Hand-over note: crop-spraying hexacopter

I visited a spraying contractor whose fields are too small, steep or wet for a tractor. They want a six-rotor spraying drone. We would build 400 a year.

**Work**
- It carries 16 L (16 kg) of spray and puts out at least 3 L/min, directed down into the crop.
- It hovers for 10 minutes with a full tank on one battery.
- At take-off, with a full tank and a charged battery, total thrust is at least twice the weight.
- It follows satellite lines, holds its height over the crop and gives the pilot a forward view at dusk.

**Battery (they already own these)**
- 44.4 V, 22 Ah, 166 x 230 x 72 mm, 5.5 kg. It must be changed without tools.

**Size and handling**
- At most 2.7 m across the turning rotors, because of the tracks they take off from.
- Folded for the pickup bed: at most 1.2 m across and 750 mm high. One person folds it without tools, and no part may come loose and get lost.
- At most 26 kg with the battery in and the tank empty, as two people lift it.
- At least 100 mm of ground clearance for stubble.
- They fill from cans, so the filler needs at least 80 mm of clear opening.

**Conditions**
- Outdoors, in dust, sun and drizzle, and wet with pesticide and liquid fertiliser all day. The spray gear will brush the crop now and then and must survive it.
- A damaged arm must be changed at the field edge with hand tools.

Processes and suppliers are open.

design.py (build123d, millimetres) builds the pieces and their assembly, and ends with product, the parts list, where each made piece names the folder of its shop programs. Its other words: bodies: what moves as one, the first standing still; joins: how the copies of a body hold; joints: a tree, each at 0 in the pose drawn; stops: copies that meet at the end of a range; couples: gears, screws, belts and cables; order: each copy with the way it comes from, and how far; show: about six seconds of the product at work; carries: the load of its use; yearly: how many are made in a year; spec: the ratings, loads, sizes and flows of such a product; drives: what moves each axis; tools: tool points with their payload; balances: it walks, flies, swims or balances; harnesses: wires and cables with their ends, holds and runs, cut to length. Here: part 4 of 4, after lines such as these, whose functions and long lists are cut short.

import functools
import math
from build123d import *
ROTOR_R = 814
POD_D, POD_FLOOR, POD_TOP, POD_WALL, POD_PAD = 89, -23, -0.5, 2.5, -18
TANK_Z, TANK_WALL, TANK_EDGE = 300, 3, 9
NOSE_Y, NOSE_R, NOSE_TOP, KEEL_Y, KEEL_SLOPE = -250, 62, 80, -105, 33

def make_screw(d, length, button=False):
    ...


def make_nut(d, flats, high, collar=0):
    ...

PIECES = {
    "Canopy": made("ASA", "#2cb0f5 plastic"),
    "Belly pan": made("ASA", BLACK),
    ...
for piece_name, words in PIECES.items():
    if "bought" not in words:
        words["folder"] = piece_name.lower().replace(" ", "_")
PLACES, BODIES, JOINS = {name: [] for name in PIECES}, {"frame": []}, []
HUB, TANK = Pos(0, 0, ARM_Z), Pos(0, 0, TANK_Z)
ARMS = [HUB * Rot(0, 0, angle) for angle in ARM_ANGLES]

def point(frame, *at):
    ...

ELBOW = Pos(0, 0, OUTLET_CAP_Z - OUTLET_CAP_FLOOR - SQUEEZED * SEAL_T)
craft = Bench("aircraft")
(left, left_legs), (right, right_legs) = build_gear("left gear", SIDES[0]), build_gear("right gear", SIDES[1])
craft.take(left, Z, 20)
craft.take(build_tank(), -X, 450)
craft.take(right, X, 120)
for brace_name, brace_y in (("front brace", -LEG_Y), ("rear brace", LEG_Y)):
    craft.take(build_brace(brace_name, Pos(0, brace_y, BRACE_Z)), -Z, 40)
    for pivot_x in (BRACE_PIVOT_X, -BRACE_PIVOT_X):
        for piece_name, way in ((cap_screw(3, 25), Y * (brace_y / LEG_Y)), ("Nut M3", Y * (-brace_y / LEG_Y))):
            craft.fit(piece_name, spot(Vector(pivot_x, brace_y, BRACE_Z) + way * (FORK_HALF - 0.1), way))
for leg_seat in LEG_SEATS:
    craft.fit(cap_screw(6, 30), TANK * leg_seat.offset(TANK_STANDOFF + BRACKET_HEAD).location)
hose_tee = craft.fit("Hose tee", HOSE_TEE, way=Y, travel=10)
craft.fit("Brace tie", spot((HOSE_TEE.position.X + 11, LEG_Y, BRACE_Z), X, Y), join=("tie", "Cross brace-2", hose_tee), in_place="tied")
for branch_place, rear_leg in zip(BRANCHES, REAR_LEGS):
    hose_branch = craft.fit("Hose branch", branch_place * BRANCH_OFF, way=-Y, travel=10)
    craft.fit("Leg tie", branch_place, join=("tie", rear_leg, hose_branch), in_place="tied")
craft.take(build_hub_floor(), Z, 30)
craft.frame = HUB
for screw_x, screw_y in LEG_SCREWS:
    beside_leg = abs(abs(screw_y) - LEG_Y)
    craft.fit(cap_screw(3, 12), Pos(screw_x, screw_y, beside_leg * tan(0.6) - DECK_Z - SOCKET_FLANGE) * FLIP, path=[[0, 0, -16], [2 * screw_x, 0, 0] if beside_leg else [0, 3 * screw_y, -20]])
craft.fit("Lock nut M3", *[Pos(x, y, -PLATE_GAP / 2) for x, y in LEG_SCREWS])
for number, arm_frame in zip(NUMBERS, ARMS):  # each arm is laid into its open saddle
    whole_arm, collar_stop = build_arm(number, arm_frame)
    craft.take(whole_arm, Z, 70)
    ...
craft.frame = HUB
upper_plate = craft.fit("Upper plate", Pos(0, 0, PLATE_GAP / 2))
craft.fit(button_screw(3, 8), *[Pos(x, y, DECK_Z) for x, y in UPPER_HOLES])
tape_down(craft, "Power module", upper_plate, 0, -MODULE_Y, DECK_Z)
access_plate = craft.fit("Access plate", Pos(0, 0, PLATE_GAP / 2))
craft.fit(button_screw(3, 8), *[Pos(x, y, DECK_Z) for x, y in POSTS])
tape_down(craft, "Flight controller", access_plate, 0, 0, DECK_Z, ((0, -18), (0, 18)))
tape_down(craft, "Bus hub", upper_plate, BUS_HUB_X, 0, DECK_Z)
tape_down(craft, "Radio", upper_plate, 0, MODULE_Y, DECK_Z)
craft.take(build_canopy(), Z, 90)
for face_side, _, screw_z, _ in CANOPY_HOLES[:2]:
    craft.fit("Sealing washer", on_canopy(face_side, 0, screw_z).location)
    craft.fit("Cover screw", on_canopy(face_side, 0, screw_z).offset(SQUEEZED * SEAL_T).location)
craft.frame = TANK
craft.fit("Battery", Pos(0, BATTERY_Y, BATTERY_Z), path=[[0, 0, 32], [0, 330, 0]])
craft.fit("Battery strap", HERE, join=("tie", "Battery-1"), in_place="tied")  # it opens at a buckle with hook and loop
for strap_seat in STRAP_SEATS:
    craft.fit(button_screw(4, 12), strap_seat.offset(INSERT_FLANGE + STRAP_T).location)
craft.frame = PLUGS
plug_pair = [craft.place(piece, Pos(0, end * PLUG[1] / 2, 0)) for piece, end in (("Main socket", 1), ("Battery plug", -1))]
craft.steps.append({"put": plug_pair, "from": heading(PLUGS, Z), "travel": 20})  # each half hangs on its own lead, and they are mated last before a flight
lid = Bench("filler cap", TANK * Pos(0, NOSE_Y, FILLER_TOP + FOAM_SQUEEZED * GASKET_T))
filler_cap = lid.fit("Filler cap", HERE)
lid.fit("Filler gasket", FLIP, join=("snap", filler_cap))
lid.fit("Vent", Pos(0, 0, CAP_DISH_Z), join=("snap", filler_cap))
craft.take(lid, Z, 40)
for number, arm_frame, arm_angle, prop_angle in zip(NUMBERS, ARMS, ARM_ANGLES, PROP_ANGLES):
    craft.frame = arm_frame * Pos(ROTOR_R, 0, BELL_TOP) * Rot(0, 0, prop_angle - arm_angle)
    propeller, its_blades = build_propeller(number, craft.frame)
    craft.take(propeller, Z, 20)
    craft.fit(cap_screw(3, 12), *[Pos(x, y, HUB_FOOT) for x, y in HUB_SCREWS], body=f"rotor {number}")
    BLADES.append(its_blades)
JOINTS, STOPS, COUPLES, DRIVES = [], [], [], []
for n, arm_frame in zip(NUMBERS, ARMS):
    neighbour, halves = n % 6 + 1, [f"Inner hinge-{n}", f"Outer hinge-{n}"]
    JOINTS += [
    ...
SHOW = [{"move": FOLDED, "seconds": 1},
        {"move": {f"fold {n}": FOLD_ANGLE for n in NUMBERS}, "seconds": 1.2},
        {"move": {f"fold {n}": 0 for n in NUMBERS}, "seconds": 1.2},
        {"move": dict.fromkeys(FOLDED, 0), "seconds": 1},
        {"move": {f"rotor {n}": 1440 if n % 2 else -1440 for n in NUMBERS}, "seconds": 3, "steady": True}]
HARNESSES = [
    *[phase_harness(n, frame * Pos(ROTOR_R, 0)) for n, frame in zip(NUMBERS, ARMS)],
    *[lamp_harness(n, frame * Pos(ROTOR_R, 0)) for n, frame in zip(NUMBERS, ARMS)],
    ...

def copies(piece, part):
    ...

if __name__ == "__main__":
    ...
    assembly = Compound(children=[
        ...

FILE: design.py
        *copies("Button screw M4x12, thread lock", make_screw(4, 12, button=True)),  # Button screw M4x12, thread lock
        *copies("Button screw M5x10, thread lock", make_screw(5, 10, button=True)),  # Button screw M5x10, thread lock
        *copies("Cover screw", make_screw(3, 8, button=True)),  # Cover screw
        *copies("Pan screw", make_screw(3, 10, button=True)),  # Pan screw
        *copies("Rim screw", make_screw(3, 6, button=True)),  # Rim screw
        *copies("Clip screw", make_screw(4, 10, button=True)),  # Clip screw
        *copies("Nut M3", make_nut(3, 5.5, 2.4)),  # Nut M3
        *copies("Lock nut M3", make_nut(3, 5.5, 2.4, 1.6)),  # Lock nut M3
        *copies("Nut M5, thread lock", make_nut(5, 8, 4.7)),  # Nut M5, thread lock
    ])

product = {
    "name": "Agricultural spraying hexacopter drone, 16 L",
    "yearly": 400,
    "pieces": PIECES,
    "bodies": BODIES,
    "joins": JOINS,
    "joints": JOINTS,
    "stops": STOPS,
    "couples": COUPLES,
    "drives": DRIVES,
    "tools": [{"on": "Tank-1", "at": [0, -20, TANK_Z - 10], "payload_kg": 16}],
    "balances": True,
    "harnesses": HARNESSES,
    "order": craft.steps,
    "show": SHOW,
    "carries": [{"on": ["Tank-1"], "newtons": 160}],
    "spec": {
        "grams": 20400,
        "volts": 44.4,
        "watts": 4600,  # hover with a full tank
        "run_hours": 0.17,
        "use": "outdoor",
        "rpm": 2700,  # 64 N a rotor
        "flows": [{"of": "water", "bar": 0, "in": [0, NOSE_Y, TANK_Z + NOSE_TOP], "out": point(TANK * ELBOW, 0, 22, -13), "bore": 2}],
        "loads": [{"on": "Motor pod-1", "newtons": 147, "way": [0, 0, 1], "at": point(ARMS[0], ROTOR_R, 0, POD_TOP)}],  # full thrust on a charged battery; the six arms are alike
    },
}
